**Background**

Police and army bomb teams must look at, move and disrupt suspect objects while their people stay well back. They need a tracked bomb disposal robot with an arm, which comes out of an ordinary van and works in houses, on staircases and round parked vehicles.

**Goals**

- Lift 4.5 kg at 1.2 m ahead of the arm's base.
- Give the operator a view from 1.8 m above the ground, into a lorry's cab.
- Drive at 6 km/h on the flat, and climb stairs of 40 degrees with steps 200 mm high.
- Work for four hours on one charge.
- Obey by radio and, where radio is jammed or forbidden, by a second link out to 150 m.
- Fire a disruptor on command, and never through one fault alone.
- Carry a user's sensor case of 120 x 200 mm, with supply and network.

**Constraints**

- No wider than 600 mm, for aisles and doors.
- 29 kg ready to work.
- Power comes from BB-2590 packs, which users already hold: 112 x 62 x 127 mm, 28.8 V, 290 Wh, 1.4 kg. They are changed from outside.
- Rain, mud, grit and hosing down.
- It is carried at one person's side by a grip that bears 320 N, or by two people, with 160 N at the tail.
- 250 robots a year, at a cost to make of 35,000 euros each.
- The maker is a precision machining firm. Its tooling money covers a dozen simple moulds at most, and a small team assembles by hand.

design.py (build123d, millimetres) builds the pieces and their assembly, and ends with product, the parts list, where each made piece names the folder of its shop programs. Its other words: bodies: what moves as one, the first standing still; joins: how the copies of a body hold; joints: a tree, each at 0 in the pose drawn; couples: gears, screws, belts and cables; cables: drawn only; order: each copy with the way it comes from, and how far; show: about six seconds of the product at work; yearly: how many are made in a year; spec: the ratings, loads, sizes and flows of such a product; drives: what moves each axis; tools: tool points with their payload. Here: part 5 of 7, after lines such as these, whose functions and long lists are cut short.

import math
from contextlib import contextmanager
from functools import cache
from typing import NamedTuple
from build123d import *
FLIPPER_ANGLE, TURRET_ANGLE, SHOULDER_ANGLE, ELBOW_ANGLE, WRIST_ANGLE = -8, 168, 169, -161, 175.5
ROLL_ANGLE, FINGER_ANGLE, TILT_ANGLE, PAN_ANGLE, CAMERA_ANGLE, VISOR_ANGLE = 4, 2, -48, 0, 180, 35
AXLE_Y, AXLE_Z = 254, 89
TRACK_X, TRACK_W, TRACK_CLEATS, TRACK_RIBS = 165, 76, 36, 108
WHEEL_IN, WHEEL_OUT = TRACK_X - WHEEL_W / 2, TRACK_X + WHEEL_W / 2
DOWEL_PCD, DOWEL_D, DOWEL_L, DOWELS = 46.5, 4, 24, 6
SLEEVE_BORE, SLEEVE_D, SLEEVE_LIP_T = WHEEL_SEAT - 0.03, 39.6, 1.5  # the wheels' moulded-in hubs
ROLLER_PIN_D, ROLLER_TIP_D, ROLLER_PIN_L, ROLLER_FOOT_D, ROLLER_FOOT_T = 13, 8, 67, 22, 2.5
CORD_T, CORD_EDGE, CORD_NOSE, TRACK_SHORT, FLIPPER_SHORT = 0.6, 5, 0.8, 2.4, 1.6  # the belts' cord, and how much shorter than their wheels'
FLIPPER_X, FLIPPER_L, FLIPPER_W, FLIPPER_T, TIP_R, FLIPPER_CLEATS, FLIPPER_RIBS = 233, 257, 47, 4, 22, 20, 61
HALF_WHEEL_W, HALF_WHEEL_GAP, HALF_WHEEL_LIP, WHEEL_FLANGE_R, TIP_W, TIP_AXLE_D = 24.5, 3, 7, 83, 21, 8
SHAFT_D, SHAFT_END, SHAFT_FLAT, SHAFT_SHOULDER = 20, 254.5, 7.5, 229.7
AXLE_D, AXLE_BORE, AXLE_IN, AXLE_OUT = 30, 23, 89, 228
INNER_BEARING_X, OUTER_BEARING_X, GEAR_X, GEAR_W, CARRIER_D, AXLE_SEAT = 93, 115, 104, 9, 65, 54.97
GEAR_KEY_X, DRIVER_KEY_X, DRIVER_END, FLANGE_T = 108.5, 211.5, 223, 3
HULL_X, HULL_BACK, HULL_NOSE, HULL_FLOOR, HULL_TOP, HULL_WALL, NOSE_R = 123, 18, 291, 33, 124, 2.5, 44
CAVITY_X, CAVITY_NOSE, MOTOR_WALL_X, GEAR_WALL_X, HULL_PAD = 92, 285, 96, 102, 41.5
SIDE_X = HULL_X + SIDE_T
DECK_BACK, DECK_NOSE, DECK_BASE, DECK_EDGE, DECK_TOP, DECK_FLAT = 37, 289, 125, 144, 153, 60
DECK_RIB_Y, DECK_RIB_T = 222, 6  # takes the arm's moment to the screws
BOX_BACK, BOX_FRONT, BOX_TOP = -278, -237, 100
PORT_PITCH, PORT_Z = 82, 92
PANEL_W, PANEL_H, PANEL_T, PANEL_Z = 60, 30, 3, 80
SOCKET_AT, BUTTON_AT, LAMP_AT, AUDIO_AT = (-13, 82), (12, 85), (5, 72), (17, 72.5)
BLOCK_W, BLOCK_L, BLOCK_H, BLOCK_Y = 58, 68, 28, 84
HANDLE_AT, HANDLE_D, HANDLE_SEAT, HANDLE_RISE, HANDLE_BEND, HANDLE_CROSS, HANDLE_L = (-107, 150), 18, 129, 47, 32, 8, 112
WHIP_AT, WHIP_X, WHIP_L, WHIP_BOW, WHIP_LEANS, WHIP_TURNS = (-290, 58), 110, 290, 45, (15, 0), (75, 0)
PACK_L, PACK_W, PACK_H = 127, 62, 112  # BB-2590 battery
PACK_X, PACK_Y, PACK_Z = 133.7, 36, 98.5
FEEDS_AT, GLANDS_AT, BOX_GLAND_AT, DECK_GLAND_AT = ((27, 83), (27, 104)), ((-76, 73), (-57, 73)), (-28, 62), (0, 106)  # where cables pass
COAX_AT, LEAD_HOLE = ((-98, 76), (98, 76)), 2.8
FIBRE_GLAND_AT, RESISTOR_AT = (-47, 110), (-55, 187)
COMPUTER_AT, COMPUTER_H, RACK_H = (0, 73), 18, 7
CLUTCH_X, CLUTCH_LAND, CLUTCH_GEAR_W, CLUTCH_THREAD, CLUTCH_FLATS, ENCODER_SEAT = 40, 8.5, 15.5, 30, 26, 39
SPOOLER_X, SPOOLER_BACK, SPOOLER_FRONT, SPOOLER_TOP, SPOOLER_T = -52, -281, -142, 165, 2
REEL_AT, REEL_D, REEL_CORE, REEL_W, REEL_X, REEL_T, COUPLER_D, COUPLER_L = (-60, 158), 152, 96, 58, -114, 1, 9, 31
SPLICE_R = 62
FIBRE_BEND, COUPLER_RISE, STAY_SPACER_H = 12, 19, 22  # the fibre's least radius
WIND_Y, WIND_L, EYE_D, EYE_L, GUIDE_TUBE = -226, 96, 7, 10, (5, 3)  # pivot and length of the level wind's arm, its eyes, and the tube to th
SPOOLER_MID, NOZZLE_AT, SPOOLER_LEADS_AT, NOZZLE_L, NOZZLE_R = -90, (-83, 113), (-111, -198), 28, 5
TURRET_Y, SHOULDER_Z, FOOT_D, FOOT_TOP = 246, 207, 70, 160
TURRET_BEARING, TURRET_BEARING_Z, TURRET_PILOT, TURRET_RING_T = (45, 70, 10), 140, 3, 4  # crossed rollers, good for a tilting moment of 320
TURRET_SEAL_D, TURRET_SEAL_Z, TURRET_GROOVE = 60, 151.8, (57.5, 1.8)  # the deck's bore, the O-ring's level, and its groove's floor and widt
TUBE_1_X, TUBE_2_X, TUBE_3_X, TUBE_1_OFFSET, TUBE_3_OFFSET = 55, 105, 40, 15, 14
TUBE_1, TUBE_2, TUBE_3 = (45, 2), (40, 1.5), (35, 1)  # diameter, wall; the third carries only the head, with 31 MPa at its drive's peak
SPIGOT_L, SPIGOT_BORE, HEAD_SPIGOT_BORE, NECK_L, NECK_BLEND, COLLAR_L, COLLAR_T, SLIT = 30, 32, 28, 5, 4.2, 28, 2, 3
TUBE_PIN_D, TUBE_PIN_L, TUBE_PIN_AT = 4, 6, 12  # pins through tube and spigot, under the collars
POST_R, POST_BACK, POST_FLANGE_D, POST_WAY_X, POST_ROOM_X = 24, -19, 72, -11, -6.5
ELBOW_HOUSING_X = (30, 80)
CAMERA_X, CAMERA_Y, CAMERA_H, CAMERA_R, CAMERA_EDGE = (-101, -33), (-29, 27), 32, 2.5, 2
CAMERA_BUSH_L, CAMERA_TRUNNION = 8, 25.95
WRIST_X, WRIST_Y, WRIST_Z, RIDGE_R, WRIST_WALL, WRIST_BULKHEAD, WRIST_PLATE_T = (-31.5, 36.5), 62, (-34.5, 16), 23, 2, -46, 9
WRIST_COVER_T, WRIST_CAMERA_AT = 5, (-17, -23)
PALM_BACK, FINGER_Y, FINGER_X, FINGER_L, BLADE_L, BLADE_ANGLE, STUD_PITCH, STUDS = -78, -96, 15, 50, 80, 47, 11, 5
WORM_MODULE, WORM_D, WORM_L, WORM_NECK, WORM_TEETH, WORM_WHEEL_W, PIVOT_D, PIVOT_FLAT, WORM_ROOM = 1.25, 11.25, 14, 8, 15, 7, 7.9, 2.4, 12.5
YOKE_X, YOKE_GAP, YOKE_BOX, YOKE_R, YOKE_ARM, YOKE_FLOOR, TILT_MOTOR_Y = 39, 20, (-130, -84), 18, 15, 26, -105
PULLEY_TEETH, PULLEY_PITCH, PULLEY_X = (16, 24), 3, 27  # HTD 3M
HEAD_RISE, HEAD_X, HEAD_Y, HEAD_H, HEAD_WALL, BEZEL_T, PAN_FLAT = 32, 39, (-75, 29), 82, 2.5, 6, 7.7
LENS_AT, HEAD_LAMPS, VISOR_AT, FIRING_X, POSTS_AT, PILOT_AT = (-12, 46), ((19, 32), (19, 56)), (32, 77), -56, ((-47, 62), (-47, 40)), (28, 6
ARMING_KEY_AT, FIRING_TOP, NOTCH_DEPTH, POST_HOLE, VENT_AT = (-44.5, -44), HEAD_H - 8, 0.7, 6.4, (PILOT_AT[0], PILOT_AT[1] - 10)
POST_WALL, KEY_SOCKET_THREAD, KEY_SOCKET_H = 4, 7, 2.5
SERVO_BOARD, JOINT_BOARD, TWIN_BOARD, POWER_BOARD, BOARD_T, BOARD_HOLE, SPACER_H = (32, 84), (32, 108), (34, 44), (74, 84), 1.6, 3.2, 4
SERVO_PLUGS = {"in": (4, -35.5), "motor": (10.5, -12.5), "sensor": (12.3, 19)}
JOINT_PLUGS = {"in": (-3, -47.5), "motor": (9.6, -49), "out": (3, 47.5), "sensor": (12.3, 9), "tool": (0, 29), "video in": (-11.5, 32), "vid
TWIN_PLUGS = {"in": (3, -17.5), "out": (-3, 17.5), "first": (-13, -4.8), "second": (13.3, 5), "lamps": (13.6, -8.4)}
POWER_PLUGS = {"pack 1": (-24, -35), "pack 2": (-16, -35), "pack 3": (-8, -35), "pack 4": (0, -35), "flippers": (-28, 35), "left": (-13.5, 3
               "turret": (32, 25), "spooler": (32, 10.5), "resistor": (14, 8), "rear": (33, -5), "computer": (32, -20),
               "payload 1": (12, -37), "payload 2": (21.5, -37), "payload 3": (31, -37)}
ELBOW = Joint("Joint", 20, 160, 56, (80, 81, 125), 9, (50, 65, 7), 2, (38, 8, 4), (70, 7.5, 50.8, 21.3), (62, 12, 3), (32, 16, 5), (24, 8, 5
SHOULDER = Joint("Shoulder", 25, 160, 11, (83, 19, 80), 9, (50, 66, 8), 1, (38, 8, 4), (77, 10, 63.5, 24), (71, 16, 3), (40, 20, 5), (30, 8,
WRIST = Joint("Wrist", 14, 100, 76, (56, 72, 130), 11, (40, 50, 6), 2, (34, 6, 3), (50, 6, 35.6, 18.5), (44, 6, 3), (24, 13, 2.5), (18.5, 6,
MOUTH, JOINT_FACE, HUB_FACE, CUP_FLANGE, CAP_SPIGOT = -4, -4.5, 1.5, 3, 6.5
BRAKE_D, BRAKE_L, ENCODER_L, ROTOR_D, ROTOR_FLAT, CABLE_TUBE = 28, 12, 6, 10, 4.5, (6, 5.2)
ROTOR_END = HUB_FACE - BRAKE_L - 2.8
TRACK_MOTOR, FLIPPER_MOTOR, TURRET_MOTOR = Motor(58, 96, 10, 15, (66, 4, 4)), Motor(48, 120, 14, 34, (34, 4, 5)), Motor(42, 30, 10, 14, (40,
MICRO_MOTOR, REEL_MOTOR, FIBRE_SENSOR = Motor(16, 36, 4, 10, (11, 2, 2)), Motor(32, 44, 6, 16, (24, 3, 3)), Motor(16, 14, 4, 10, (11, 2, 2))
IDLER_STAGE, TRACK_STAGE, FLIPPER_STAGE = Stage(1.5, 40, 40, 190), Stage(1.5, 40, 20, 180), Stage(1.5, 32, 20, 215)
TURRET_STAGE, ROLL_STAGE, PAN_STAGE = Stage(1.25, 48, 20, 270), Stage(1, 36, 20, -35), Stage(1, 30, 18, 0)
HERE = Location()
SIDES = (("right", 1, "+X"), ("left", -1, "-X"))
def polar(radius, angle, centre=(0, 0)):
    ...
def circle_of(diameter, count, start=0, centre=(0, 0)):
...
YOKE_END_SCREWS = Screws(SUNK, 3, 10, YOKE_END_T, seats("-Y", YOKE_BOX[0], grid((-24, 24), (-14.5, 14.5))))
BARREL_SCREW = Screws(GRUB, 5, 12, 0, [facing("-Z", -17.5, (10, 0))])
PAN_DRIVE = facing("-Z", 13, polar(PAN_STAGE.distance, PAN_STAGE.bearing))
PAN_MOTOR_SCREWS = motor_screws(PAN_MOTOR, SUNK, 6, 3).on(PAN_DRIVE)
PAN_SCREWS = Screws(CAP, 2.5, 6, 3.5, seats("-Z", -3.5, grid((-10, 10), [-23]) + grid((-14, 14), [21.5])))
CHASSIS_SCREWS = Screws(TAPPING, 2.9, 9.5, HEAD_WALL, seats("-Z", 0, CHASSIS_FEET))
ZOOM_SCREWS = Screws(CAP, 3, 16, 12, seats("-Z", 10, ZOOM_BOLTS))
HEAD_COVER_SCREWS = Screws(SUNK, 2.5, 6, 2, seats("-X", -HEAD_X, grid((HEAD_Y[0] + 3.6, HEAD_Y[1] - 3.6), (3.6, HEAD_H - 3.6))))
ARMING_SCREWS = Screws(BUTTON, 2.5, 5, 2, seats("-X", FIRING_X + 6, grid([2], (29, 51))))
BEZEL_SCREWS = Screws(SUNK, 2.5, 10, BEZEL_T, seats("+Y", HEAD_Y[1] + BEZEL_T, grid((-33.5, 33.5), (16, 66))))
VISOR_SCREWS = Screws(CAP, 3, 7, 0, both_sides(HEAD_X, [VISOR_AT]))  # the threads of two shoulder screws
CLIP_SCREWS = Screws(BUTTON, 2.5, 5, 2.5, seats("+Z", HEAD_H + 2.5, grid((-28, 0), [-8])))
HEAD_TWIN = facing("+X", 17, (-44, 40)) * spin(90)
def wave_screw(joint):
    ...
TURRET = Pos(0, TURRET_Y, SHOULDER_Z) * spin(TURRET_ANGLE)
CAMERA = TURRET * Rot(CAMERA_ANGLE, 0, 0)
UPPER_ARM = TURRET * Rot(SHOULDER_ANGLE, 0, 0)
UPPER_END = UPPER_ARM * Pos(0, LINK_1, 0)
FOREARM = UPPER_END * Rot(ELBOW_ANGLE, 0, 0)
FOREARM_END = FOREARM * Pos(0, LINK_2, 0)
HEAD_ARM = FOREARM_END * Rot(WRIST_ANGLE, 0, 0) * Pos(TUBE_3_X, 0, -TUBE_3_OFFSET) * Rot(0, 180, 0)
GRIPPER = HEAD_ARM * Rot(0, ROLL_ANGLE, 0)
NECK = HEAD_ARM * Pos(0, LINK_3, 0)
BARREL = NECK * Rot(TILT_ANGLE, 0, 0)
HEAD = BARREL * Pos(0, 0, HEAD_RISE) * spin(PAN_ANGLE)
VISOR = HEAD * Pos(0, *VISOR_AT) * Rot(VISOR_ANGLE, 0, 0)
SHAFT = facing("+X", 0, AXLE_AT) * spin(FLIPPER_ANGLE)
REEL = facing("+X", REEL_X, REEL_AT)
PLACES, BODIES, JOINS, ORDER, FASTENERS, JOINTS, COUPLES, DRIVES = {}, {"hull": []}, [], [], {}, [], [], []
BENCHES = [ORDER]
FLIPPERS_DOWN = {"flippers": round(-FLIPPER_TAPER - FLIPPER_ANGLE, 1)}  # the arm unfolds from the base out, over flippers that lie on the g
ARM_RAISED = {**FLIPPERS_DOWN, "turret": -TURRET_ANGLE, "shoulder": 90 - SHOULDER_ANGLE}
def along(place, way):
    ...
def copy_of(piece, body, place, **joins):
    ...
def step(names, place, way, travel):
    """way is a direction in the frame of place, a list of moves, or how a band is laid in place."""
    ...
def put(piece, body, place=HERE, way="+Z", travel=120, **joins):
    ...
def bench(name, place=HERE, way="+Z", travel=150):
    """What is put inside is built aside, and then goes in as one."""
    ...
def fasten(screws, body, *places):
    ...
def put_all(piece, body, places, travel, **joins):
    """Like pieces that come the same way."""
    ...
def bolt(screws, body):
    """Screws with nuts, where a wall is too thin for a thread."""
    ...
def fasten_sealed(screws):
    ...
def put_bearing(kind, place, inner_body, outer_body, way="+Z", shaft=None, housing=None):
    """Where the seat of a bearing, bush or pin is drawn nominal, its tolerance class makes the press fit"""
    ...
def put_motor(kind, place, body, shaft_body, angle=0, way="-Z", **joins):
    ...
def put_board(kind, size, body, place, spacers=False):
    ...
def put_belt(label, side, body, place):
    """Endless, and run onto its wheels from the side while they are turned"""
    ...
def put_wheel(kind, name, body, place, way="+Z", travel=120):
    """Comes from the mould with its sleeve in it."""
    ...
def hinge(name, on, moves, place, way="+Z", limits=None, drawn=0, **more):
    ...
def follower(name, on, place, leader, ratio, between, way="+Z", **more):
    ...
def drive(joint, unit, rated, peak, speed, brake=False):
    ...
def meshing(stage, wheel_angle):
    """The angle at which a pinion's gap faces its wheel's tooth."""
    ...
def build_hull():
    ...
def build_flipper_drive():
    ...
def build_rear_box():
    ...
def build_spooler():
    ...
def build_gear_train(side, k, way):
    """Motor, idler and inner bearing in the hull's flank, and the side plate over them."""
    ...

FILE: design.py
def build_front_axle(side, k, way, inner, idler, small):
    """Goes in before the flipper drive, while its end is still free for the circlip."""
    track, front = f"{side} track", facing(way, 0, AXLE_AT)
    with bench(f"{side} axle cartridge", front, travel=200):
        carrier = put("Bearing carrier", "hull", front)
        outer, _ = put_bearing("Axle bearing", front * Pos(0, 0, OUTER_BEARING_X), track, "hull", "-Z", housing=carrier)
        put("Axle seal", "hull", front * Pos(0, 0, SIDE_X - 1), press=carrier)
        axle = put("Front axle", track, front, press=outer)
        put("Shaft O ring", track, front * Pos(0, 0, AXLE_OUT - 16.25))
        put("Axle bush", track, front * Pos(0, 0, AXLE_OUT), press=axle)
        put("Axle bush", track, front * Pos(0, 0, AXLE_IN) * FLIP, press=axle)
        put("Short key", track, front * Pos(AXLE_D / 2, 0, GEAR_KEY_X), "+X")
        gear = put("Axle gear", track, front, "-Z")
    JOINS.append([inner, axle, "press"])
    fasten(CARRIER_SCREWS, "hull", front)
    put("Front axle circlip", track, front * Pos(0, 0, INNER_BEARING_X - 1.55), [(0, 0, -12), (0, k * 80, 0)])
    hinge(track, "hull", track, Pos(k * TRACK_X, *AXLE_AT), "-X")
    follower(f"{side} idler", "hull", Pos(k * GEAR_X, *IDLER_AT), track, IDLER_STAGE.ratio, [idler, gear], "-X")
    follower(f"{side} track pinion", "hull", Pos(k * GEAR_X, *TRACK_MOTOR_AT), f"{side} idler", TRACK_STAGE.ratio, [small, idler], "-X")


def build_track(side, k, way):
    track, rear_wheel, cradle = f"{side} track", f"{side} rear wheel", CRADLES[k < 0]
    front, rear = facing(way, 0, AXLE_AT), facing(way, 0, REAR_AT)
    stub = put("Rear axle", "hull", rear)
    fasten(STUB_SCREWS, "hull", rear)
    pins = seats(way, k * SIDE_X, ROLLERS_AT)
    put("Roller strip", "hull", spin(90 - 90 * k), "-Z", 40)
    put_all("Roller pin", "hull", pins, 90)
    fasten(ROLLER_SCREW, "hull", *pins)
    put_all("Road roller", "hull", [pin * Pos(0, 0, ROLLER_START) for pin in pins], 90)
    put_all("Roller washer", "hull", [pin * Pos(0, 0, ROLLER_PIN_L) for pin in pins], 20)
    fasten(ROLLER_TIP_SCREW, "hull", *pins)
    with bench(f"{side} batteries", cradle, "+X"):
        block = put("Contact block", "hull", cradle)
        for turn in (HERE, FLIP):
            put("Battery socket", "hull", cradle * turn * facing("+Y", PACK_Y, (PACK_X + PACK_W / 2, 0)), glue=block)
            put("Battery", "hull", cradle * turn, "+Y")
            put("Battery cover", "hull", cradle * turn, "+Y", 150)
    fasten(COVER_SCREWS, "hull", cradle, cradle * FLIP)
    fasten(CONTACT_SCREWS, "hull", cradle)
    put_all("Top rail", "hull", [cradle, cradle * Pos(2 * TRACK_X, 0) * spin(180)], 120)
    fasten(RAIL_SCREWS, "hull", cradle)
    with bench(rear_wheel, rear):
        idle, sleeve = put_wheel("Main", rear_wheel, rear_wheel, rear * Pos(0, 0, TRACK_X))
        put_bearing("Wheel bearing", rear * Pos(0, 0, WHEEL_IN), "hull", rear_wheel, "-Z", stub, sleeve)
        put_bearing("Wheel bearing", rear * Pos(0, 0, WHEEL_OUT - 7), "hull", rear_wheel, "+Z", stub, sleeve)
    put("Circlip", "hull", rear * Pos(0, 0, WHEEL_OUT + 0.05))
    sprocket, _ = put_wheel("Main", f"{side} front wheel", track, front * Pos(0, 0, TRACK_X), travel=150)
    put("Long key", track, front * Pos(AXLE_D / 2, 0, DRIVER_KEY_X), "+X", 8)
    with bench(f"{side} wheel driver", front):
        driver = put("Wheel driver", track, front)
        face = FLIPPER_X - HALF_WHEEL_GAP - HALF_WHEEL_W
        put_all("Dowel", track, [front * Pos(*at, (WHEEL_OUT + face - DOWEL_L) / 2) for at in circle_of(DOWEL_PCD, DOWELS)], 40, press=driver)
    half_wheel, _ = put_wheel("Flipper", f"{side} inner wheel", track, front * Pos(0, 0, face) * FLIP, "-Z")
    put("Front axle circlip", track, front * Pos(0, 0, DRIVER_END + SLEEVE_LIP_T + 0.05))
    band = put_belt("Main", side, "hull", rear * Pos(TRACK_SHORT / 2, 0, TRACK_X))
    follower(rear_wheel, "hull", Pos(k * TRACK_X, *REAR_AT), track, None, [idle, sprocket], "-X", belt=band)
    return half_wheel


def build_flipper(side, k, way, half_wheel):
    at, tip_body, idle_body = facing(way, k * FLIPPER_X, AXLE_AT) * spin(k * FLIPPER_ANGLE), f"{side} tip roller", f"{side} outer wheel"
    tip, outer = at * Pos(FLIPPER_L, 0, 0), at * Pos(0, 0, HALF_WHEEL_GAP + HALF_WHEEL_W)
    with bench(f"{side} flipper", at):
        plate = put("Flipper plate", "flippers", at)
        put("Tip bush", "flippers", tip, press=plate)
        hub = put("Flipper hub", "flippers", at)
        fasten(HUB_SCREWS, "flippers", at)
        for guide in GUIDES:
            put("Flipper guide", "flippers", at * guide)
        fasten(GUIDE_SCREWS, "flippers", *[at * guide for guide in GUIDES])
        axle = put("Tip axle", tip_body, tip)
        rollers = [put("Tip roller", tip_body, tip * turn * Pos(0, 0, TIP_W + HALF_WHEEL_GAP), press=axle) for turn in (FLIP, HERE)]
        for turn in (FLIP, HERE):
            put("E clip", tip_body, tip * turn * Pos(0, 0, TIP_W + HALF_WHEEL_GAP + 0.05), "-X", 15)
        with bench(idle_body, at):
            idle, sleeve = put_wheel("Flipper", idle_body, idle_body, outer)
            for z in (0, 7):
                put_bearing("Wheel bearing", at * Pos(0, 0, HALF_WHEEL_GAP + HALF_WHEEL_LIP + z), "flippers", idle_body, "+Z", hub, sleeve)
    put("Flipper washer", "flippers", facing(way, k * (SHAFT_END + SHAFT_SCREWS.grip), AXLE_AT))
    band = put_belt("Flipper", side, "flippers", at * Pos(FLIPPER_SHORT / 2, 0, 0))
    follower(tip_body, "flippers", Pos(tip.position), f"{side} track", None, [rollers[0], half_wheel], "-X", belt=band)
    follower(idle_body, "flippers", Pos(outer.position), tip_body, None, [idle, rollers[1]], "-X", belt=band)


def build_joint(name, joint, case, case_at, case_body, out_at, out_body):
    """Fills a drum with its bearings, strain wave set, motor, brake and encoder. The hub's side belongs to out_body."""
    spinning, label, brake_at = f"{name} rotor", joint.label, out_at * brake_turn(joint)
    with bench(f"{name} output", out_at, "-Z"):
        hub = put(f"{label} hub", out_body, out_at)
        for z in reversed(range(0, joint.span, joint.bearing[2])):
            put_bearing(f"{label} bearing", out_at * Pos(0, 0, z), out_body, case_body, "-Z", hub, case)
    put(f"{label} retaining ring", case_body, case_at * Pos(0, 0, -1.05), "-Z")
    flex = put(f"{label} flexspline", out_body, out_at)
    put(f"{label} clamp ring", out_body, out_at)
    fasten(boss_screws(joint), out_body, out_at)
    put(f"{label} circular spline", case_body, case_at)
    with bench(f"{name} motor", case_at):
        shaft = put(f"{label} rotor shaft", spinning, case_at)
        put("Tube bush", spinning, case_at * Pos(0, 0, ROTOR_END), "-Z", 20, press=shaft)
        wave = put(f"{label} wave generator", spinning, case_at, glue=shaft)
        fasten(wave_screw(joint), spinning, case_at)
        _, outer = put_bearing("Rotor bearing", case_at * Pos(0, 0, joint.top + 0.6), spinning, case_body, shaft=shaft)
        cup = put(f"{label} motor cup", case_body, case_at, press=outer)
        motor = [put(f"{label} stator", case_body, case_at, glue=cup), put(f"{label} rotor", spinning, case_at, glue=shaft)]
    fasten(spline_screws(joint), case_body, case_at)
    put_bearing("Rotor bearing", out_at * Pos(0, 0, HUB_FACE), spinning, out_body, "-Z", shaft, hub)
    with bench(f"{name} cable tube", case_at):
        lid = put(f"{label} motor lid", case_body, case_at, glue=cup)
        tube = put(f"{label} cable tube", case_body, case_at, "-Z", glue=lid)
    step([copy_of("Brake", out_body, brake_at), copy_of("Brake disc", spinning, case_at)], out_at, "-Z", 40)
    put("Rotor encoder ring", spinning, out_at, "-Z", glue=shaft)
    put("Output encoder ring", case_body, out_at, "-Z", glue=tube)
    put("Joint encoder", out_body, brake_at, "-Z")
    fasten(BRAKE_SCREWS, out_body, brake_at)
    close_drum(name, label, joint, case_body, case_at * Pos(0, 0, joint.end))
    put(f"{label} O ring", case_body, case_at * Pos(0, 0, -2.85), "-Z")
    return motor, [wave, flex]


def close_drum(name, label, joint, body, place):
    with bench(f"{name} cap", place):
        put(f"{label} cap", body, place)
        put(f"{label} cap O ring", body, place * Pos(0, 0, -1.7), "-Z")
    fasten(cap_screws(joint), body, place)


def fit_drum(name, joint, body, place, offset=0):
    """Grommets in the two holes that lead to the tube."""
    for lane in row(2 * joint.lane, 2, offset):
        wall = math.sqrt((joint.spline[0] / 2) ** 2 - (abs(lane) - joint.feed_d / 2) ** 2)
        put("Feed grommet" if joint is WRIST else "Wide feed grommet", body, place * facing("+X", wall + 0.1, (lane, joint.feed)), glue=f"{name.capitalize()} drum-1")


def put_sled(name, body, place):
    with bench(f"{name} board", place, "+Y"):
        put("Board sled", body, place, glue=f"{name.capitalize()} drum-1")
        put_board("Joint board", JOINT_BOARD, body, place * SLED_BOARD)


@contextmanager
def link(label, size, body, place, span, ends, clear, lugs=0):
    """A tube is pinned on its first spigot and takes both collars. What is put inside goes into its far end, whose collar is slid back for the pins; then both are drawn shut."""
    def pin(end, y, **more):
        for way, side in (("+Z", 1), ("-Z", -1)):
            put("Tube pin", body, place * facing(way, side * (size[0] / 2 - 0.2), (0, y)), travel=10, press=end)
            BENCHES[-1][-1].update(more)
        JOINS.append([tube, end, "clamp"])

    collars_at = [place * Rot(0, lugs, 0) * Pos(0, y, 0) * Rot(90, 0, 0) * spin(turn) for y, turn in ((span[0] + COLLAR_L, 0), (span[1], 180 * (size is TUBE_2)))]
    tube = copy_of(f"{label} tube", body, place * Pos(0, span[0], 0))
    step([tube], place * Rot(0, lugs, 0), [(0, clear, 0), (-150, 0, 0)], 0)
    pin(ends[0], span[0] + TUBE_PIN_AT)
    collars = [put(f"{label} collar", body, at, "-Z", span[1] - y + COLLAR_L + 2, clamp=tube) for at, y in zip(collars_at, (span[0] + COLLAR_L, span[1]))]
    yield
    pin(ends[1], span[1] - TUBE_PIN_AT, aside={collars[1]: along(place, (0, -COLLAR_L, 0))})
    fasten(collar_screw(size), body, *collars_at)


def build_turret_camera():
    cap_at, motor_at = TURRET * facing("-X", POST_BACK), CAMERA * facing("+X", POST_BACK - 4)
    cap = put("Post cap", "turret", cap_at)
    fasten(POST_CAP_SCREWS, "turret", TURRET)
    put("Camera bush", "turret", cap_at * Pos(0, 0, 3.5), press=cap)
    put("Camera O ring", "turret", cap_at * Pos(0, 0, 4.4 + CAMERA_BUSH_L))
    with bench("turret camera", cap_at):
        housing = put("Camera housing", "turret camera", CAMERA)
        put("Camera grommet", "turret camera", CAMERA * facing("+X", POST_BACK - 20.5, (10.5, 0)), glue=housing)
        motor = put_motor("Micro gearmotor", motor_at, "turret camera", "turret", -CAMERA_ANGLE, "+Z", glue=housing)
        bezel = put("Camera bezel", "turret camera", CAMERA, "+Y")
        fasten(CAMERA_SCREWS, "turret camera", CAMERA)
        for piece, x in zip(("LED lamp", "Small camera", "LED lamp"), row(17, 3, CAMERA_MID)):
            put(piece, "turret camera", CAMERA * facing("+Y", CAMERA_Y[1] + 1.9, (x, 0)), glue=bezel)
        put("Camera window", "turret camera", CAMERA, "+Y", glue=bezel)
    JOINS.append([motor[1], cap, "glue"])
    hinge("camera tilt", "turret", "turret camera", motor_at, limits=(-10, 190), drawn=CAMERA_ANGLE)
    drive("camera tilt", motor, 0.3, 0.5, 60)


def build_deck():
    put("Deck", "hull")
    inner, _ = put_bearing("Turret bearing", TURRET * Pos(0, 0, TURRET_SEAT + TURRET_PILOT), "turret", "hull", "-Z", housing="Deck-1")
    put("Turret clamp ring", "hull", way="-Z")
    fasten(TURRET_RING_SCREWS, "hull")
    with bench("turret spindle"):
        spindle = put("Turret spindle", "turret", TURRET)
        put("Turret O ring", "turret", TURRET * Pos(0, 0, TURRET_SEAL_Z - SHOULDER_Z), "-Z")
        put_all("Post pin", "turret", [TURRET * Pos(*at, POST_BASE + 5) for at in POST_PINS], 40, press=spindle)
        at = TURRET * Pos(0, 0, TURRET_SEAT + 15)
        step([copy_of("Slip ring", "turret", at, glue=spindle), copy_of("Slip ring stub", "hull", at, glue="Turret plate-1")], at, "-Z", 60)
    JOINS.append([inner, spindle, "press"])
    hinge("turret", "hull", "turret", TURRET)
    with bench("shoulder"):
        case = put("Shoulder drum", "upper arm", UPPER_ARM)
        fit_drum("shoulder", SHOULDER, "upper arm", UPPER_ARM * joint_place(SHOULDER), TUBE_1_OFFSET)
        put("Shoulder pad", "upper arm", UPPER_ARM * facing("-Z", 0, (TUBE_1_X + 4, 0)), glue=case)
        motor, reducer = build_joint("shoulder", SHOULDER, case, UPPER_ARM * joint_place(SHOULDER), "upper arm", TURRET * joint_place(SHOULDER), "turret")
        put_all("Hub pin", "turret", [TURRET * joint_place(SHOULDER) * Pos(*at, HUB_FACE - HUB_PIN_L / 2) * FLIP for at in HUB_PINS], 30, press="Shoulder hub-1")
        put("Shoulder post", "turret", TURRET, "-X")
        put("Post O ring", "turret", TURRET * Pos(POST_ROOM_X, 0, POST_BASE + 0.6), "-Z")
        fasten(hub_screws(SHOULDER), "turret", TURRET * joint_place(SHOULDER))
        build_turret_camera()
    hinge("shoulder", "turret", "upper arm", TURRET * joint_place(SHOULDER), limits=(-40, 180), drawn=SHOULDER_ANGLE, after={**FLIPPERS_DOWN, "turret": -TURRET_ANGLE, "elbow 1": -ELBOW_ANGLE})
    follower("shoulder rotor", "upper arm", TURRET * joint_place(SHOULDER), "shoulder", SHOULDER.ratio, reducer, unit=True)
    drive("shoulder", motor, 108, 180, 20, True)  # 0.9 N m x 160 x 0.75; the board limits the peak
    gear = put("Turret gear", "turret", TURRET, "-Z")
    fasten(POST_SCREWS, "turret", TURRET)
    angle = meshing(TURRET_STAGE, TURRET_ANGLE)
    with bench("turret drive", way="-Z"):
        put("Turret plate", "hull")
        motor = put_motor("Turret gearmotor", TURRET_DRIVE, "hull", "turret pinion", angle)
        fasten(TURRET_MOTOR_SCREWS, "hull")
        small = put("Turret pinion", "turret pinion", TURRET_DRIVE * spin(angle), glue=motor[1])
        put_board("Twin board", TWIN_BOARD, "hull", TURRET_TWIN, True)
    fasten(TURRET_PLATE_SCREWS, "hull")
    follower("turret pinion", "hull", TURRET_DRIVE, "turret", TURRET_STAGE.ratio, [small, gear])
    drive("turret", motor, 35, 50, 40, True)
    put("Compass", "hull", Pos(0, BLOCK_Y - 4, DECK_TOP), glue="Deck-1")
    put("Small gland", "hull", facing("+Z", DECK_TOP, DECK_GLAND_AT))
    put("Deck block", "hull")
    put("Deck block lid", "hull")
    fasten(BLOCK_SCREWS, "hull")
    handle = put("Top handle", "hull")
    fasten(HANDLE_SCREW, "hull")
    fasten_sealed(HANDLE_INNER_SCREW)
    put("Handle grip", "hull", Pos(handle_path() @ 1) * facing("-Y", HANDLE_L - 4), glue=handle)


def build_elbow():
    at = UPPER_END * joint_place(ELBOW)
    case = put("Elbow drum", "forearm", FOREARM)
    fit_drum("elbow", ELBOW, "forearm", FOREARM * joint_place(ELBOW))
    motor, reducer = build_joint("elbow", ELBOW, case, FOREARM * joint_place(ELBOW), "forearm", at, "upper arm")
    housing = put("Elbow housing", "upper arm", UPPER_END, "-X")
    put("Elbow pad", "upper arm", UPPER_END * facing("-Z", 0, (TUBE_1_X, 0)), glue=housing)
    put("Harness grommet", "upper arm", UPPER_END * facing("-Y", -34, (ELBOW_WEB - 5, TUBE_1_OFFSET)), "-Z", 15, glue=housing)
    fasten(hub_screws(ELBOW), "upper arm", at)
    close_drum("elbow housing", "Joint", ELBOW, "upper arm", UPPER_END * facing("-X", ELBOW_HOUSING_X[0]))
    put_sled("elbow", "forearm", SLEDS["elbow"])
    hinge("elbow 1", "upper arm", "forearm", at, limits=(-170, 170), drawn=ELBOW_ANGLE, after=ARM_RAISED)
    follower("elbow rotor", "forearm", at, "elbow 1", ELBOW.ratio, reducer, unit=True)
    drive("elbow 1", motor, 50, 120, 30, True)


def build_wrist():
    at, roll = HEAD_ARM * WRIST_JOINT, GRIPPER * facing("-Y", 0)
    case = put("Wrist drum", "forearm", FOREARM_END)
    fit_drum("wrist", WRIST, "forearm", FOREARM_END * joint_place(WRIST) * spin(180))
    motor, reducer = build_joint("wrist", WRIST, case, FOREARM_END * joint_place(WRIST), "forearm", at, "head arm")
    put_sled("wrist", "forearm", SLEDS["wrist"])
    body = put("Wrist body", "head arm", HEAD_ARM, "+X")
    fasten(hub_screws(WRIST), "head arm", at)
    hinge("elbow 2", "forearm", "head arm", at, limits=(-163, 177), drawn=WRIST_ANGLE, after={**ARM_RAISED, "elbow 1": -ELBOW_ANGLE - 45})
    follower("wrist rotor", "forearm", at, "elbow 2", -WRIST.ratio, reducer, unit=True)
    drive("elbow 2", motor, 9, 27, 40, True)
    inner, _ = put_bearing("Wheel bearing", roll * Pos(0, 0, WRIST_Y - 15), "gripper", "head arm", housing=body)
    angle = meshing(ROLL_STAGE, -ROLL_ANGLE) - ROLL_STAGE.bearing
    motor = [copy_of("Roll gearmotor", "head arm", HEAD_ARM * ROLL_DRIVE), copy_of("Roll gearmotor shaft", "roll pinion", HEAD_ARM * ROLL_DRIVE * spin(angle))]
    step(motor, HEAD_ARM, [(0, 17, 0), (50, 0, 0)], 0)
    fasten(ROLL_MOTOR_SCREWS, "head arm", HEAD_ARM)
    small = put("Roll pinion", "roll pinion", HEAD_ARM * ROLL_DRIVE * spin(angle), glue=motor[1])
    worm_at = GRIPPER * GRIP_DRIVE * spin(180 + WORM_TEETH * FINGER_ANGLE)
    with bench("roll spindle", roll):
        spindle = put("Roll spindle", "gripper", roll)
        grip_motor = put_motor("Grip gearmotor", GRIPPER * GRIP_DRIVE, "gripper", "finger worm", 180 + WORM_TEETH * FINGER_ANGLE)
        fasten(GRIP_MOTOR_SCREWS, "gripper", GRIPPER)
        ring_at = roll * Pos(0, 0, 20)
        step([copy_of("Slip ring", "gripper", ring_at, glue=spindle), copy_of("Slip ring stub", "head arm", ring_at, glue="Slip ring stay-1")], roll, "-Z", 40)
        plate = put("Wrist plate", "head arm", HEAD_ARM, "+Y")
        put("Roll O ring", "gripper", roll * Pos(0, 0, WRIST_Y + 8.2), "-Z")  # through the bearing's seat, past the lead-in
        put_bearing("Wheel bearing", roll * Pos(0, 0, WRIST_Y), "gripper", "head arm", "-Z", spindle, plate)
        gear = put("Roll gear", "gripper", roll, "-Z", press=spindle)
    JOINS.append([inner, spindle, "press"])
    step([copy_of("Circlip", "gripper", roll * Pos(0, 0, WRIST_Y - 16.25))], HEAD_ARM, [(0, 37, 0), (0, 0, -4), (0, 28, 0), (60, 0, 0)], 0)
    put("Slip ring stay", "head arm", HEAD_ARM, [(0, 12, 0), (60, 0, 0)])
    fasten(STAY_SCREW, "head arm", HEAD_ARM)
    fasten(WRIST_PLATE_SCREWS, "head arm", HEAD_ARM)
    hinge("gripper roll", "head arm", "gripper", roll * Pos(0, 0, WRIST_Y))
    follower("roll pinion", "head arm", HEAD_ARM * ROLL_DRIVE, "gripper roll", ROLL_STAGE.ratio, [small, gear])
    drive("gripper roll", motor, 5, 10, 90)
    with bench("wrist cover", HEAD_ARM, "+X"):
        put("Wrist cover", "head arm", HEAD_ARM)
        put_board("Twin board", TWIN_BOARD, "head arm", HEAD_ARM * WRIST_TWIN)
    fasten(WRIST_COVER_SCREWS, "head arm", HEAD_ARM)
    put("Small camera", "head arm", HEAD_ARM * facing("-Y", -WRIST_Y - WRIST_PLATE_T, WRIST_CAMERA_AT), glue=plate)
    build_fingers(worm_at, grip_motor)


def build_fingers(worm_at, motor):
    with bench("finger worm", worm_at, travel=120):
        worm = put("Finger worm", "finger worm", worm_at, glue=motor[1])
        put("Worm O ring", "finger worm", worm_at * Pos(0, 0, WORM_GROOVE[1] + WORM_GROOVE[2] / 2), "-Z")
    with bench("palm", GRIPPER, "-Y"):
        palm = put("Palm", "gripper", GRIPPER)
        put("Worm bush", "gripper", GRIPPER * facing("+Y", FINGER_Y - WORM_ROOM), press=palm)
    fasten(PALM_SCREWS, "gripper", GRIPPER)
    pivots = [GRIPPER * Pos(k * FINGER_X, FINGER_Y, 0) * spin(90 - 90 * k - k * FINGER_ANGLE) for _, k, _ in SIDES]
    wheels = [put("Finger wheel", f"{side} finger", pivot, "+X") for (side, *_), pivot in zip(SIDES, pivots)]
    put("Palm cover", "gripper", GRIPPER, "-Y", 40)
    fasten(PALM_COVER_SCREWS, "gripper", GRIPPER)
    for (side, k, _), pivot, wheel in zip(SIDES, pivots, wheels):
        body, link_at = f"{side} finger", pivot if k > 0 else pivot * FLIP
        with bench(body, pivot, "+X"):
            put("Finger link", body, link_at)
            blade_at = link_at * BLADE_SEAT * spin(-k * BLADE_ANGLE)
            blade = put("Finger blade", body, blade_at)
            fasten(BLADE_SCREW, body, blade_at)
            put_all("Finger stud", body, [blade_at * Pos(*at, BLADE_SCREW.grip) for at in STUDS_AT], 20, press=blade)
        put("Finger pivot", body, pivot)
        put("E clip", body, pivot * Pos(0, 0, -13.25) * spin(180), "-X", 15)
        follower(body, "gripper", link_at, "grip", 1 / WORM_TEETH, [wheel, worm], "-Z")
    # The grip is counted at the worm: 15 of its degrees close each finger by one, with 6 N m (67 N at the tool point) and 8 N m at most.
    hinge("grip", "gripper", "finger worm", worm_at, limits=(0, 90 * WORM_TEETH), drawn=FINGER_ANGLE * WORM_TEETH)
    drive("grip", motor, 2, 2.6, 90, True)  # the board limits the peak, to spare the wheels

def build_head(barrel):
    shell = put("Head shell", "head", HEAD)
    angle = -meshing(PAN_STAGE, -PAN_ANGLE)
    with bench("head chassis", HEAD, "-X"):
        chassis = put("Head chassis", "head", HEAD)
        motor = put_motor("Pan gearmotor", HEAD * PAN_DRIVE, "head", "pan pinion", angle)
        fasten(PAN_MOTOR_SCREWS, "head", HEAD)
        small = put("Pan pinion", "pan pinion", HEAD * PAN_DRIVE * spin(angle), glue=motor[1])
        put("Zoom camera", "head", HEAD)
        fasten(ZOOM_SCREWS, "head", HEAD)
        put_board("Twin board", TWIN_BOARD, "head", HEAD * HEAD_TWIN)
    fasten(CHASSIS_SCREWS, "head", HEAD)
    for at in HEAD_LAMPS:
        put("LED lamp", "head", HEAD * facing("+Y", HEAD_Y[1] - 0.1, at), glue=shell)
    put("Pilot lamp", "head", HEAD * facing("-Y", HEAD_Y[0], PILOT_AT))
    put("Vent plug", "head", HEAD * facing("-Y", HEAD_Y[0], VENT_AT))
    with bench("firing box", HEAD, "-X"):
        cover = put("Head cover", "head", HEAD)
        for piece, at in zip(("Black terminal", "Red terminal"), POSTS_AT):
            outside, inside = HEAD * facing("-Y", HEAD_Y[0], at), HEAD * facing("+Y", HEAD_Y[0] + POST_WALL, at)
            put("Terminal O ring", "head", outside * Pos(0, 0, -POST_WALL / 2))
            bush = put("Terminal bush", "head", outside, glue=cover)
            put("Terminal bush", "head", inside, [(0, 0, 6), (40, 0, 0)])
            put(piece, "head", outside * Pos(0, 0, 1), glue=bush)
            put("Nut M4", "head", inside * Pos(0, 0, 1), [(0, 0, 6), (40, 0, 0)])
        put("Arming unit", "head", HEAD, "+X")
        fasten(ARMING_SCREWS, "head", HEAD)
        for piece, rise in (("Key socket O ring", 0.4), ("Key socket", 0), ("Arming key", KEY_SOCKET_H)):
            put(piece, "head", HEAD * Pos(*ARMING_KEY_AT, FIRING_TOP + rise))
    fasten(HEAD_COVER_SCREWS, "head", HEAD)
    for piece, screws, way in (("Head bezel", BEZEL_SCREWS, "+Y"), ("Cable clip", CLIP_SCREWS, "+Z")):
        put(piece, "head", HEAD, way)
        fasten(screws, "head", HEAD)
    put("Head window", "head", HEAD, "+Y", glue=shell)
    post_at = BARREL * Pos(0, 0, HEAD_RISE)
    with bench("pan bearing", HEAD, "-Z"):
        post = put("Pan post", "tilt barrel", post_at, glue=barrel)
        rings = [put_bearing("Pan bearing", post_at * Pos(0, 0, z), "tilt barrel", "head", shaft=post)[1] for z in (-11, -6)]
        housing = put("Pan housing", "head", HEAD)
        JOINS.extend([outer, housing, "press"] for outer in rings)
        gear = put("Pan gear", "tilt barrel", post_at, glue=post)
        ring_at = post_at * Pos(0, 0, -7) * FLIP
        step([copy_of("Pan slip ring", "tilt barrel", ring_at, glue=post), copy_of("Pan slip ring stub", "head", ring_at, glue=chassis)], post_at, "+Z", 40)
    fasten(PAN_SCREWS, "head", HEAD)
    for seat in VISOR_SCREWS.on(HEAD).seats:
        washer = put("Visor O ring", "head", seat * Pos(0, 0, 0.575))
    visor = put("Visor", "visor", VISOR)
    for seat in VISOR_SCREWS.on(HEAD).seats:
        put("Visor screw", "head", seat)
    hinge("head pan", "tilt barrel", "head", HEAD)
    follower("pan pinion", "head", HEAD * PAN_DRIVE, "head pan", PAN_STAGE.ratio, [small, gear])
    drive("head pan", motor, 2, 4, 90)
    hinge("visor", "head", "visor", VISOR, "+X", (-90, 95), VISOR_ANGLE, holds_by=[washer, visor])


def build_neck():
    yoke = put("Neck yoke", "head arm", NECK)
    end = put("Yoke end", "head arm", NECK, "-Y")
    fasten(YOKE_END_SCREWS, "head arm", NECK)
    motor = put_motor("Tilt gearmotor", NECK * TILT_DRIVE, "head arm", "tilt motor")
    fasten(TILT_MOTOR_SCREWS, "head arm", NECK)
    rings = [put_bearing("Tilt bearing", NECK * facing(way, k * (YOKE_FLOOR - 5)), "tilt barrel", "head arm", housing=yoke)[0] for _, k, way in SIDES]
    hinge("head tilt", "head arm", "tilt barrel", NECK, "+X", (-207, 13), TILT_ANGLE, after={"elbow 2": 90 - WRIST_ANGLE})
    barrel = put("Tilt barrel", "tilt barrel", BARREL)
    shaft_at = BARREL * facing("+X", 0) * spin(-90)
    shaft = put("Tilt shaft", "tilt barrel", shaft_at, "-Z")
    JOINS.extend([inner, shaft, "press"] for inner in rings)
    fasten(BARREL_SCREW, "tilt barrel", BARREL)
    with bench("head", BARREL):  # its leads go ahead of it, down the barrel's open seat and out of the shaft's end, and are drawn through as the post goes in
        build_head(barrel)
    put("Tilt encoder ring", "tilt barrel", shaft_at * Pos(0, 0, -YOKE_FLOOR - 1.5), "-Z", glue=shaft)
    put("Tilt encoder", "head arm", NECK * facing("-X", -YOKE_FLOOR, (-13.2, 0)), glue=yoke)
    large = put("Tilt pulley", "tilt barrel", shaft_at * Pos(0, 0, PULLEY_X), glue=shaft)
    small = put("Motor pulley", "tilt motor", NECK * facing("+X", PULLEY_X, (TILT_MOTOR_Y, 0)) * spin(90), glue=motor[1])
    band = put("Tilt belt", "head arm", NECK * facing("+X", PULLEY_X) * spin(180), "wound")  # endless, and slid onto both pulleys
    for turn in (HERE, Rot(0, 180, 0)):
        put("Yoke cover", "head arm", NECK * turn, "+X")
    fasten(YOKE_SCREWS, "head arm", NECK)
    follower("tilt motor", "head arm", NECK * TILT_DRIVE, "head tilt", None, [small, large], belt=band)
    drive("head tilt", motor, 3, 4, 60, True)


SLEDS = {"shoulder": UPPER_ARM * Pos(TUBE_1_X, TUBE_1_SPAN[0] + SHOULDER.spigot, TUBE_1_OFFSET), "elbow": FOREARM * Pos(TUBE_2_X, TUBE_2_SPAN[0] + ELBOW.spigot, 0),
         "wrist": FOREARM * Pos(TUBE_2_X, TUBE_2_SPAN[1] - WRIST.spigot, 0) * spin(180)}


def build_robot():
    build_hull()
    trains = [build_gear_train(*side) for side in SIDES]
    fasten(HULL_SCREWS, "hull")
    with bench("rear box", way="-Z", travel=200):
        build_rear_box()
    fasten(BOX_SCREWS, "hull")
    fasten(FLOOR_SCREWS, "hull")
    bolt(FLOOR_STUDS, "hull")
    with bench("spooler", way=[(8, 0, 0), (0, 0, 200)]):
        build_spooler()
    fasten(SPOOLER_SCREWS, "hull")
    mounts = [facing("-X", HULL_X, WHIP_AT) * spin(-90 - WHIP_LEANS[0]), facing("+X", -HULL_X, WHIP_AT) * spin(90 + WHIP_LEANS[1])]
    for mount in mounts:
        foot = put("Whip mount", "hull", mount, travel=10)
        put("Coax grommet", "hull", mount * Pos(0, 0, 16.1), travel=10, glue=foot)
    fasten(WHIP_SCREWS, "hull")
    for side, train in zip(SIDES, trains):
        build_front_axle(*side, *train)
    build_flipper_drive()
    for side in SIDES:
        build_flipper(*side, build_track(*side))
    fasten(SHAFT_SCREWS, "flippers", SHAFT)
    put("Deck gasket", "hull")
    put_all("Gasket limiter", "hull", seats("+Z", HULL_TOP, DECK_BOLTS), 60)
    with bench("deck"):
        build_deck()
    fasten(DECK_SCREWS, "hull")
    put_sled("shoulder", "upper arm", SLEDS["shoulder"])
    with link("Upper arm", TUBE_1, "upper arm", UPPER_ARM * Pos(TUBE_1_X, 0, TUBE_1_OFFSET) * Rot(0, 180, 0), TUBE_1_SPAN, ["Shoulder drum-1", "Elbow housing-1"], SHOULDER.spigot + SLED_L + 10):
        with bench("elbow", UPPER_ARM, "+Y", ELBOW.spigot + 20):
            build_elbow()
    with link("Forearm", TUBE_2, "forearm", FOREARM * Pos(TUBE_2_X, 0, 0), TUBE_2_SPAN, ["Elbow drum-1", "Wrist drum-1"], ELBOW.spigot + SLED_L + 10):
        with bench("wrist", FOREARM, "+Y", WRIST.spigot + SLED_L + 20):
            build_wrist()
    with link("Head", TUBE_3, "head arm", HEAD_ARM, TUBE_3_SPAN, ["Wrist body-1", "Yoke end-1"], SPIGOT_L + 2, lugs=90):
        with bench("neck", HEAD_ARM, "+Y", SPIGOT_L + 20):
            build_neck()
    for mount, bow in zip(mounts, WHIP_TURNS):
        put("Whip antenna", "hull", mount * facing("+X", 8, (0, HULL_X - WHIP_X)) * spin(bow), travel=20)


build_robot()

CABLES = []


def via(body, place, *points):
    return [(body, (place * Pos(*point)).position) for point in points]


def in_hull(*points):
    return via("hull", HERE, *points)


def plug(body, board_at, at, rise=17):
    """Down into a socket of a board."""
    return via(body, board_at, (*at, BOARD_T + rise), (*at, BOARD_T + 1.5))


def edge_plug(body, board_at, name):
    """Along the tube into a socket that lies at an end of a joint board."""
    x, y = JOINT_PLUGS[name]
    return via(body, board_at, (x, y + math.copysign(22, y), BOARD_T + 3.5), (x, y, BOARD_T + 2))


def cable(d, *runs, finish="black rubber", bend=0):
    """Straight runs from corner to corner, with bends of that radius, or of a little over three diameters."""
    bodies, points = zip(*[corner for run in runs for corner in run])
    legs = [b - a for a, b in zip(points, points[1:])]
    ways = [leg.normalized() for leg in legs]
    want = [0] + [(bend or 3.1 * d) * math.tan(math.radians(a.get_angle(b)) / 2) for a, b in zip(ways, ways[1:])] + [0]
    room = [min(1, 0.98 * leg.length / max(a + b, 1e-6)) for leg, a, b in zip(legs, want, want[1:])]
    through = [(bodies[0], points[0], ways[0])]
    for k in range(1, len(legs)):
        setback = want[k] * min(room[k - 1:k + 1])
        through += [(bodies[k], points[k] - ways[k - 1] * setback, ways[k - 1]), (bodies[k], points[k] + ways[k] * setback, ways[k])]
    through.append((bodies[-1], points[-1], ways[-1]))
    through = through[:1] + [b for a, b in zip(through, through[1:]) if (b[1] - a[1]).length > 0.5]
    CABLES.append({"d": d, "finish": finish, "through": [[body, [round(v, 2) for v in at], [round(v, 3) for v in way]] for body, at, way in through]})


def wire_chassis():
    def power(name, rise):
        return plug("hull", HULL_POWER, POWER_PLUGS[name], rise)

    def computer(x, z):
        front = COMPUTER_AT[1] + 43
        return in_hull((x, front + 2.4, z), (x, front + 2.4, 68), (x, front + 12, RACK_Z), (x, front + 12, HULL_BED + 5.5), (x, front, HULL_BED + 5.5))

    socket_x, pins_z = PACK_X + PACK_W / 2, PACK_Z + 4
    loops = ([(socket_x + 5, PACK_Y - 10, pins_z), (socket_x + 5, -14, pins_z), (socket_x - 12, -14, FEEDS_AT[0][1])],  # long enough to pull the packs out
             [(socket_x - 3, 10 - PACK_Y, pins_z), (socket_x - 3, -12, pins_z), (socket_x - 3, -12, 134), (socket_x - 12, FEEDS_AT[1][0], 134)])
    for k, packs in ((-1, ("pack 1", "pack 2")), (1, ("pack 4", "pack 3"))):
        for pack, (y, z), slack in zip(packs, FEEDS_AT, loops):
            run = [(k * u, v, w) for u, v, w in (*slack, (socket_x - 12, y, z), (CAVITY_X - 8, y, z))]
            rise = [(k * (CAVITY_X - 22), y + 3, 110)] if z < PACK_Z else []
            cable(4, in_hull(*run, *rise), power(pack, (110 if rise else z) - RACK_Z - RACK_H - BOARD_T), finish="red rubber")
    motor_top, flipper_top = TRACK_MOTOR_AT[1] + TRACK_MOTOR.d / 2 - 0.5, FLIPPER_MOTOR_AT[1] + FLIPPER_MOTOR.d / 2 - 1.5
    for name, servo, rise, x, (y, top) in zip(("flippers", "left", "right"), HULL_SERVOS, (41, 36, 31), (-72, -24, 24), [(DECK_RIB_Y - 7, flipper_top)] + 2 * [(TRACK_MOTOR_AT[0], motor_top)]):
        over = DECK_BASE + 6 if name == "flippers" else top + 13
        cable(4, power(name, rise)[::-1], plug("hull", servo, SERVO_PLUGS["in"], rise), finish="red rubber")
        for d, shift, socket in ((4, 0, "motor"), (2.5, 8, "sensor")):
            cable(d, in_hull((x + shift, y, top), (x + shift, y, over)), plug("hull", servo, SERVO_PLUGS[socket], over - RACK_Z - RACK_H - BOARD_T))
    reader = (AXLE_Y + 20, HULL_FLOOR + 27)
    cable(1.5, in_hull((CLUTCH_X - 5, *reader), (-56, *reader), (-56, reader[0], 112), (-56, DECK_RIB_Y - 7, 112), (-56, DECK_RIB_Y - 7, DECK_BASE + 11)),
          plug("hull", HULL_SERVOS[0] * Pos(0, -4), SERVO_PLUGS["sensor"], 75))
    cable(2, power("computer", 30)[::-1], computer(76, 92))
    x, y = RESISTOR_AT
    cable(3, power("resistor", 55)[::-1], in_hull((20, y - 4, 117), (20, y - 4, HULL_BED + 8), (x + 25, y, HULL_BED + 8)))
    cable(2, in_hull((0, BLOCK_Y + 4, DECK_TOP + 12), (0, BLOCK_Y + 4, DECK_TOP + 23), (*DECK_GLAND_AT, DECK_TOP + 23), (*DECK_GLAND_AT, 130)), computer(0, 105))
    for k, x in enumerate(row(PORT_PITCH, 3)):
        lane = HULL_BACK + 18 + 2.5 * k
        cable(2, in_hull((x - 10, HULL_BACK + 4, PORT_Z), (x - 10, lane, PORT_Z)), power(f"payload {k + 1}", 30), finish="red rubber")
        cable(2.5, in_hull((x - 4, HULL_BACK + 4, PORT_Z), (x - 4, 45, PORT_Z)), computer(0.8 * x + 4, 99), finish="blue rubber")

    # Turret
    stub = SHOULDER_Z + TURRET_SEAT - 17.1
    cable(3, power("arm", 51)[::-1], in_hull((40, 150, 113), (28, 185, 110), (28, TURRET_Y - 1.2, 110), (0, TURRET_Y - 1.2, 110), (0, TURRET_Y - 1.2, stub)), finish="red rubber")
    cable(2, in_hull((0, TURRET_Y + 1.8, stub), (0, TURRET_Y + 1.8, 110), (32, TURRET_Y + 1.8, 110), (32, 187, 110), (46, 150, 111)), computer(46, 111), finish="blue rubber")
    cable(2.5, power("turret", 78)[::-1], plug("hull", TURRET_TWIN, TWIN_PLUGS["in"], 17.5))
    cable(2.5, in_hull((-52, TURRET_MOTOR_AT[1] - 7, DECK_BASE - 4), (-52, TURRET_MOTOR_AT[1] - 7, 143), (-48, 143, 147)), plug("hull", TURRET_TWIN, TWIN_PLUGS["first"], 17.5))
    cable(1.2, in_hull((-84, TURRET_MOTOR_AT[1] - 7, DECK_BASE - 4), (-84, TURRET_MOTOR_AT[1] - 7, 141), (-48, 162, 143)), plug("hull", TURRET_TWIN, TWIN_PLUGS["lamps"], 13))
    cable(1.5, plug("hull", TURRET_TWIN, TWIN_PLUGS["second"], 17)[::-1],
          in_hull((52, 163, 146), (52, 163, 114), (25, 185, 114), (25, TURRET_Y, 114.5), (2.6, TURRET_Y, 114.5), (2.6, TURRET_Y, stub)))
    cable(1, plug("hull", TURRET_TWIN, TWIN_PLUGS["lamps"], 17)[::-1],
          in_hull((55, 165, 146), (55, 165, 116.5), (23, 185, 116.5), (23, TURRET_Y - 5, 116.5), (-2.6, TURRET_Y - 5, 116.5), (-2.6, TURRET_Y, stub)))

    # Rear box: radio, antennas, stop button, lamp and sockets
    (x, z), (box_x, box_z), split = GLANDS_AT[1], BOX_GLAND_AT, BOX_FRONT - 12
    cable(6, in_hull((x, HULL_BACK + 9, z), (x, -10, z), (x - 8, -50, box_z), (x - 8, -165, box_z), (box_x, -200, box_z), (box_x, split, box_z)), finish="#77787c rubber")
    cable(2.5, in_hull((x, HULL_BACK + 9, z + 1.5), (x, 37, z + 1.5), (x, 48, 116)), power("rear", 54), finish="red rubber")
    for lane in (-1.4, 1.4):
        cable(2.5, in_hull((x + lane, HULL_BACK + 9, z - 0.8), (x + lane, 39, z - 0.8), (x + lane, 56, 88)), computer(x + lane, 88), finish="blue rubber")
    for k, (u, v) in enumerate((SOCKET_AT, LAMP_AT, BUTTON_AT, AUDIO_AT)):
        at, back = polar(1.8, 90 * k, (box_x, box_z)), BOX_BACK + 12 + 2 * k
        cable(1.5, in_hull((at[0], split, at[1]), (at[0], back, at[1]), (u, back, v), (u, BOX_BACK + 6, v)))
    radio = BOX_FRONT - 13
    cable(1.5, in_hull((box_x, split, box_z), (box_x, split - 6, box_z), (-62, split - 6, box_z), (-62, radio, 74), (-50, radio, 74)))
    cable(2.5, in_hull((box_x, split, box_z - 1.5), (box_x, split - 10, box_z - 3), (-68, split - 10, box_z - 3), (-68, radio + 3, 78), (-50, radio + 3, 78)), finish="blue rubber")
    for k, (x, z) in zip((-1, 1), COAX_AT):
        cable(2, in_hull((k * 50, radio, 82), (x, radio, z), (x, BOX_BACK - 7, z), (k * 92, WHIP_AT[0], WHIP_AT[1]), (k * (WHIP_X - 3), *WHIP_AT)))
    cable(2, in_hull((0, GPS_AT[1] + 1, BOX_TOP - 10), (0, GPS_AT[1] + 1, BOX_TOP)))

    # The lanyard of the tether socket's cap, and the shock cord behind the feed frame
    (x, z), y = SOCKET_AT, BOX_BACK - PANEL_T
    cable(1, in_hull((x, y - 7, z - 6.4), (x, y - 9, z - 21), (x + 17, y - 9, z - 23), (x + 15, y - 7, z - 4), (x + 8, y - 2, z)))
    cable(3, in_hull(tuple(CORD_SCREW.seats[0].position + (-1, 0, 3)), (SPOOLER_MID - 29, -241.5, 188)))

    # Spooler
    (x, z), (u, v) = GLANDS_AT[0], SPOOLER_LEADS_AT
    cable(3, power("spooler", 40)[::-1], in_hull((30, 119, 101), (x, 119, 101), (x, 40, z), (x, -130, z), (u, v - 1.4, z), (u, v - 1.4, 190)), plug("hull", SPOOLER_TWIN, TWIN_PLUGS["in"]))
    tip, (x, z) = REEL_X + REEL_W + COUPLER_RISE + COUPLER_L, FIBRE_GLAND_AT
    cable(2, in_hull((tip, *REEL_AT), (tip + 14, *REEL_AT), (tip + 14, -30, 128), (x + 12, -8, z), (x, 2, z), (x, 30, z), (x + 3, 75, 88)), computer(x + 3, 88), bend=FIBRE_BEND)
    gap = REEL_X - REEL_T - 3
    cable(2, in_hull((gap, REEL_AT[0] - REEL_MOTOR.d / 2, REEL_AT[1]), (gap, -150, 150), (u - 1.4, v + 1.2, 150), (u - 1.4, v + 1.2, 186), (u + 14, v + 8, 186)), plug("hull", SPOOLER_TWIN, TWIN_PLUGS["second"], 13))
    cable(2.5, plug("hull", SPOOLER_TWIN, TWIN_PLUGS["out"], 13)[::-1], in_hull((u + 1.3, v + 1.1, 186.6), (u + 1.3, v + 1.1, 136)), plug("hull", FEED_TWIN, TWIN_PLUGS["in"]))
    for socket, place, motor, x in (("first", FEED_DRIVES[0], MICRO_MOTOR, -98), ("lamps", FEED_DRIVES[1], FIBRE_SENSOR, -71), ("second", WIND_DRIVE, MICRO_MOTOR, -78)):
        u, v, z = place.position + (0, motor.d / 2 - 0.5, 11)
        cable(2.5, in_hull((u, v, z), (u, v + 4, z), (x, v + 14, z)), plug("hull", FEED_TWIN, TWIN_PLUGS[socket]))

    # The fibre runs from the coupler's rotor over the flange to its connector, through the slot to the pack's first turn, and from the pack's underside through the level wind's eye to the nozzle
    face, core = REEL_W + REEL_T + 2, REEL_CORE / 2 + 3
    cable(2, via("reel", REEL, (0, 0, REEL_W + COUPLER_RISE - 4), (0, 0, face), (SPLICE_R, 0, face), (SPLICE_R, 30, face), (32, SPLICE_R, face + 0.5), (15, SPLICE_R, face + 0.5)), bend=FIBRE_BEND)
    cable(1, via("reel", REEL, (-15, SPLICE_R, face + 0.5), (-30, SPLICE_R, face + 0.5), (-core, 36, face), (-core, 12, face), (-core, -6, REEL_W - 0.5)), finish="#e8c010 plastic", bend=FIBRE_BEND)
    cable(1, in_hull((WIND_AT[0], *polar(REEL_D / 2 - 5.5, 245, REEL_AT))), via("level wind", WIND_EYE, (0, 0, 2.5), (0, 0, -EYE_L / 2)), via("hull", ENTRY_EYE, (0, 0, EYE_L / 2)),
          in_hull((NOZZLE_AT[0], SPOOLER_BACK - NOZZLE_L, NOZZLE_AT[1])), finish="#e8c010 plastic", bend=FIBRE_BEND)


def wire_joint(name, joint, body, place, out_body, out_at, offset=0):
    """Leads motor, brake and encoder to the joint's board; gives the ways of the harness and of the video lead from the output's side to that board."""
    high, r, board_at = joint.end + joint.cap_h - 3.6, joint.spline[0] / 2 - 4.1, SLEDS[name] * SLED_BOARD
    mouth = joint.drum[0] / 2 + NECK_L + 4

    def over_motor(lane):
        y = offset + lane
        x = math.sqrt(r * r - y * y)
        return via(body, place, (x, y, high), (x, y, joint.feed + 0.6), (mouth, y, joint.feed))

    def in_tube(at, low):
        return via(out_body, place, (*at, low)) + via(body, place, (*at, high))

    def over_board(x, socket, rise):
        return via(body, SLEDS[name], (x, -10, 8), (x, 14, 12)) + plug(body, board_at, JOINT_PLUGS[socket], rise)

    back, winding = HUB_FACE - BRAKE_L - ENCODER_L, (joint.motor[0] + joint.motor[1]) / 4
    lid_hole = via(body, place * spin(180 * (joint is WRIST)), (0, winding, joint.cup_top - 3), (0, winding, high + 0.4))
    cable(1.6 if joint is WRIST else 2.2, lid_hole, over_motor(joint.lane + 1), edge_plug(body, board_at, "motor"))
    cable(1.4, via(out_body, out_at, (0, 11, back), (0, 11, back - 5.5)), in_tube((1, 1.3), back - 5.5), over_motor(joint.lane - 1), over_board(5, "sensor", 13))
    end = over_board(0, "tool", 17) if joint is WRIST else edge_plug(body, board_at, "in")
    return (in_tube((-1, 0), back - 8) + over_motor(0.9 - joint.lane) + end,
            in_tube((1.2, -0.9), back - 6) + over_motor(-1.2 - joint.lane) + over_board(-5, "video in", 13))


def slack(body, place):
    """A fold of 200 in a tube, so that the plug can be drawn out of the far end and mated there."""
    return via(body, place, (0, 180, 12), (0, 290, 12), (10.4, 290, -6), (10.4, 200, -6), (-10.4, 200, -6), (-10.4, 300, -6))
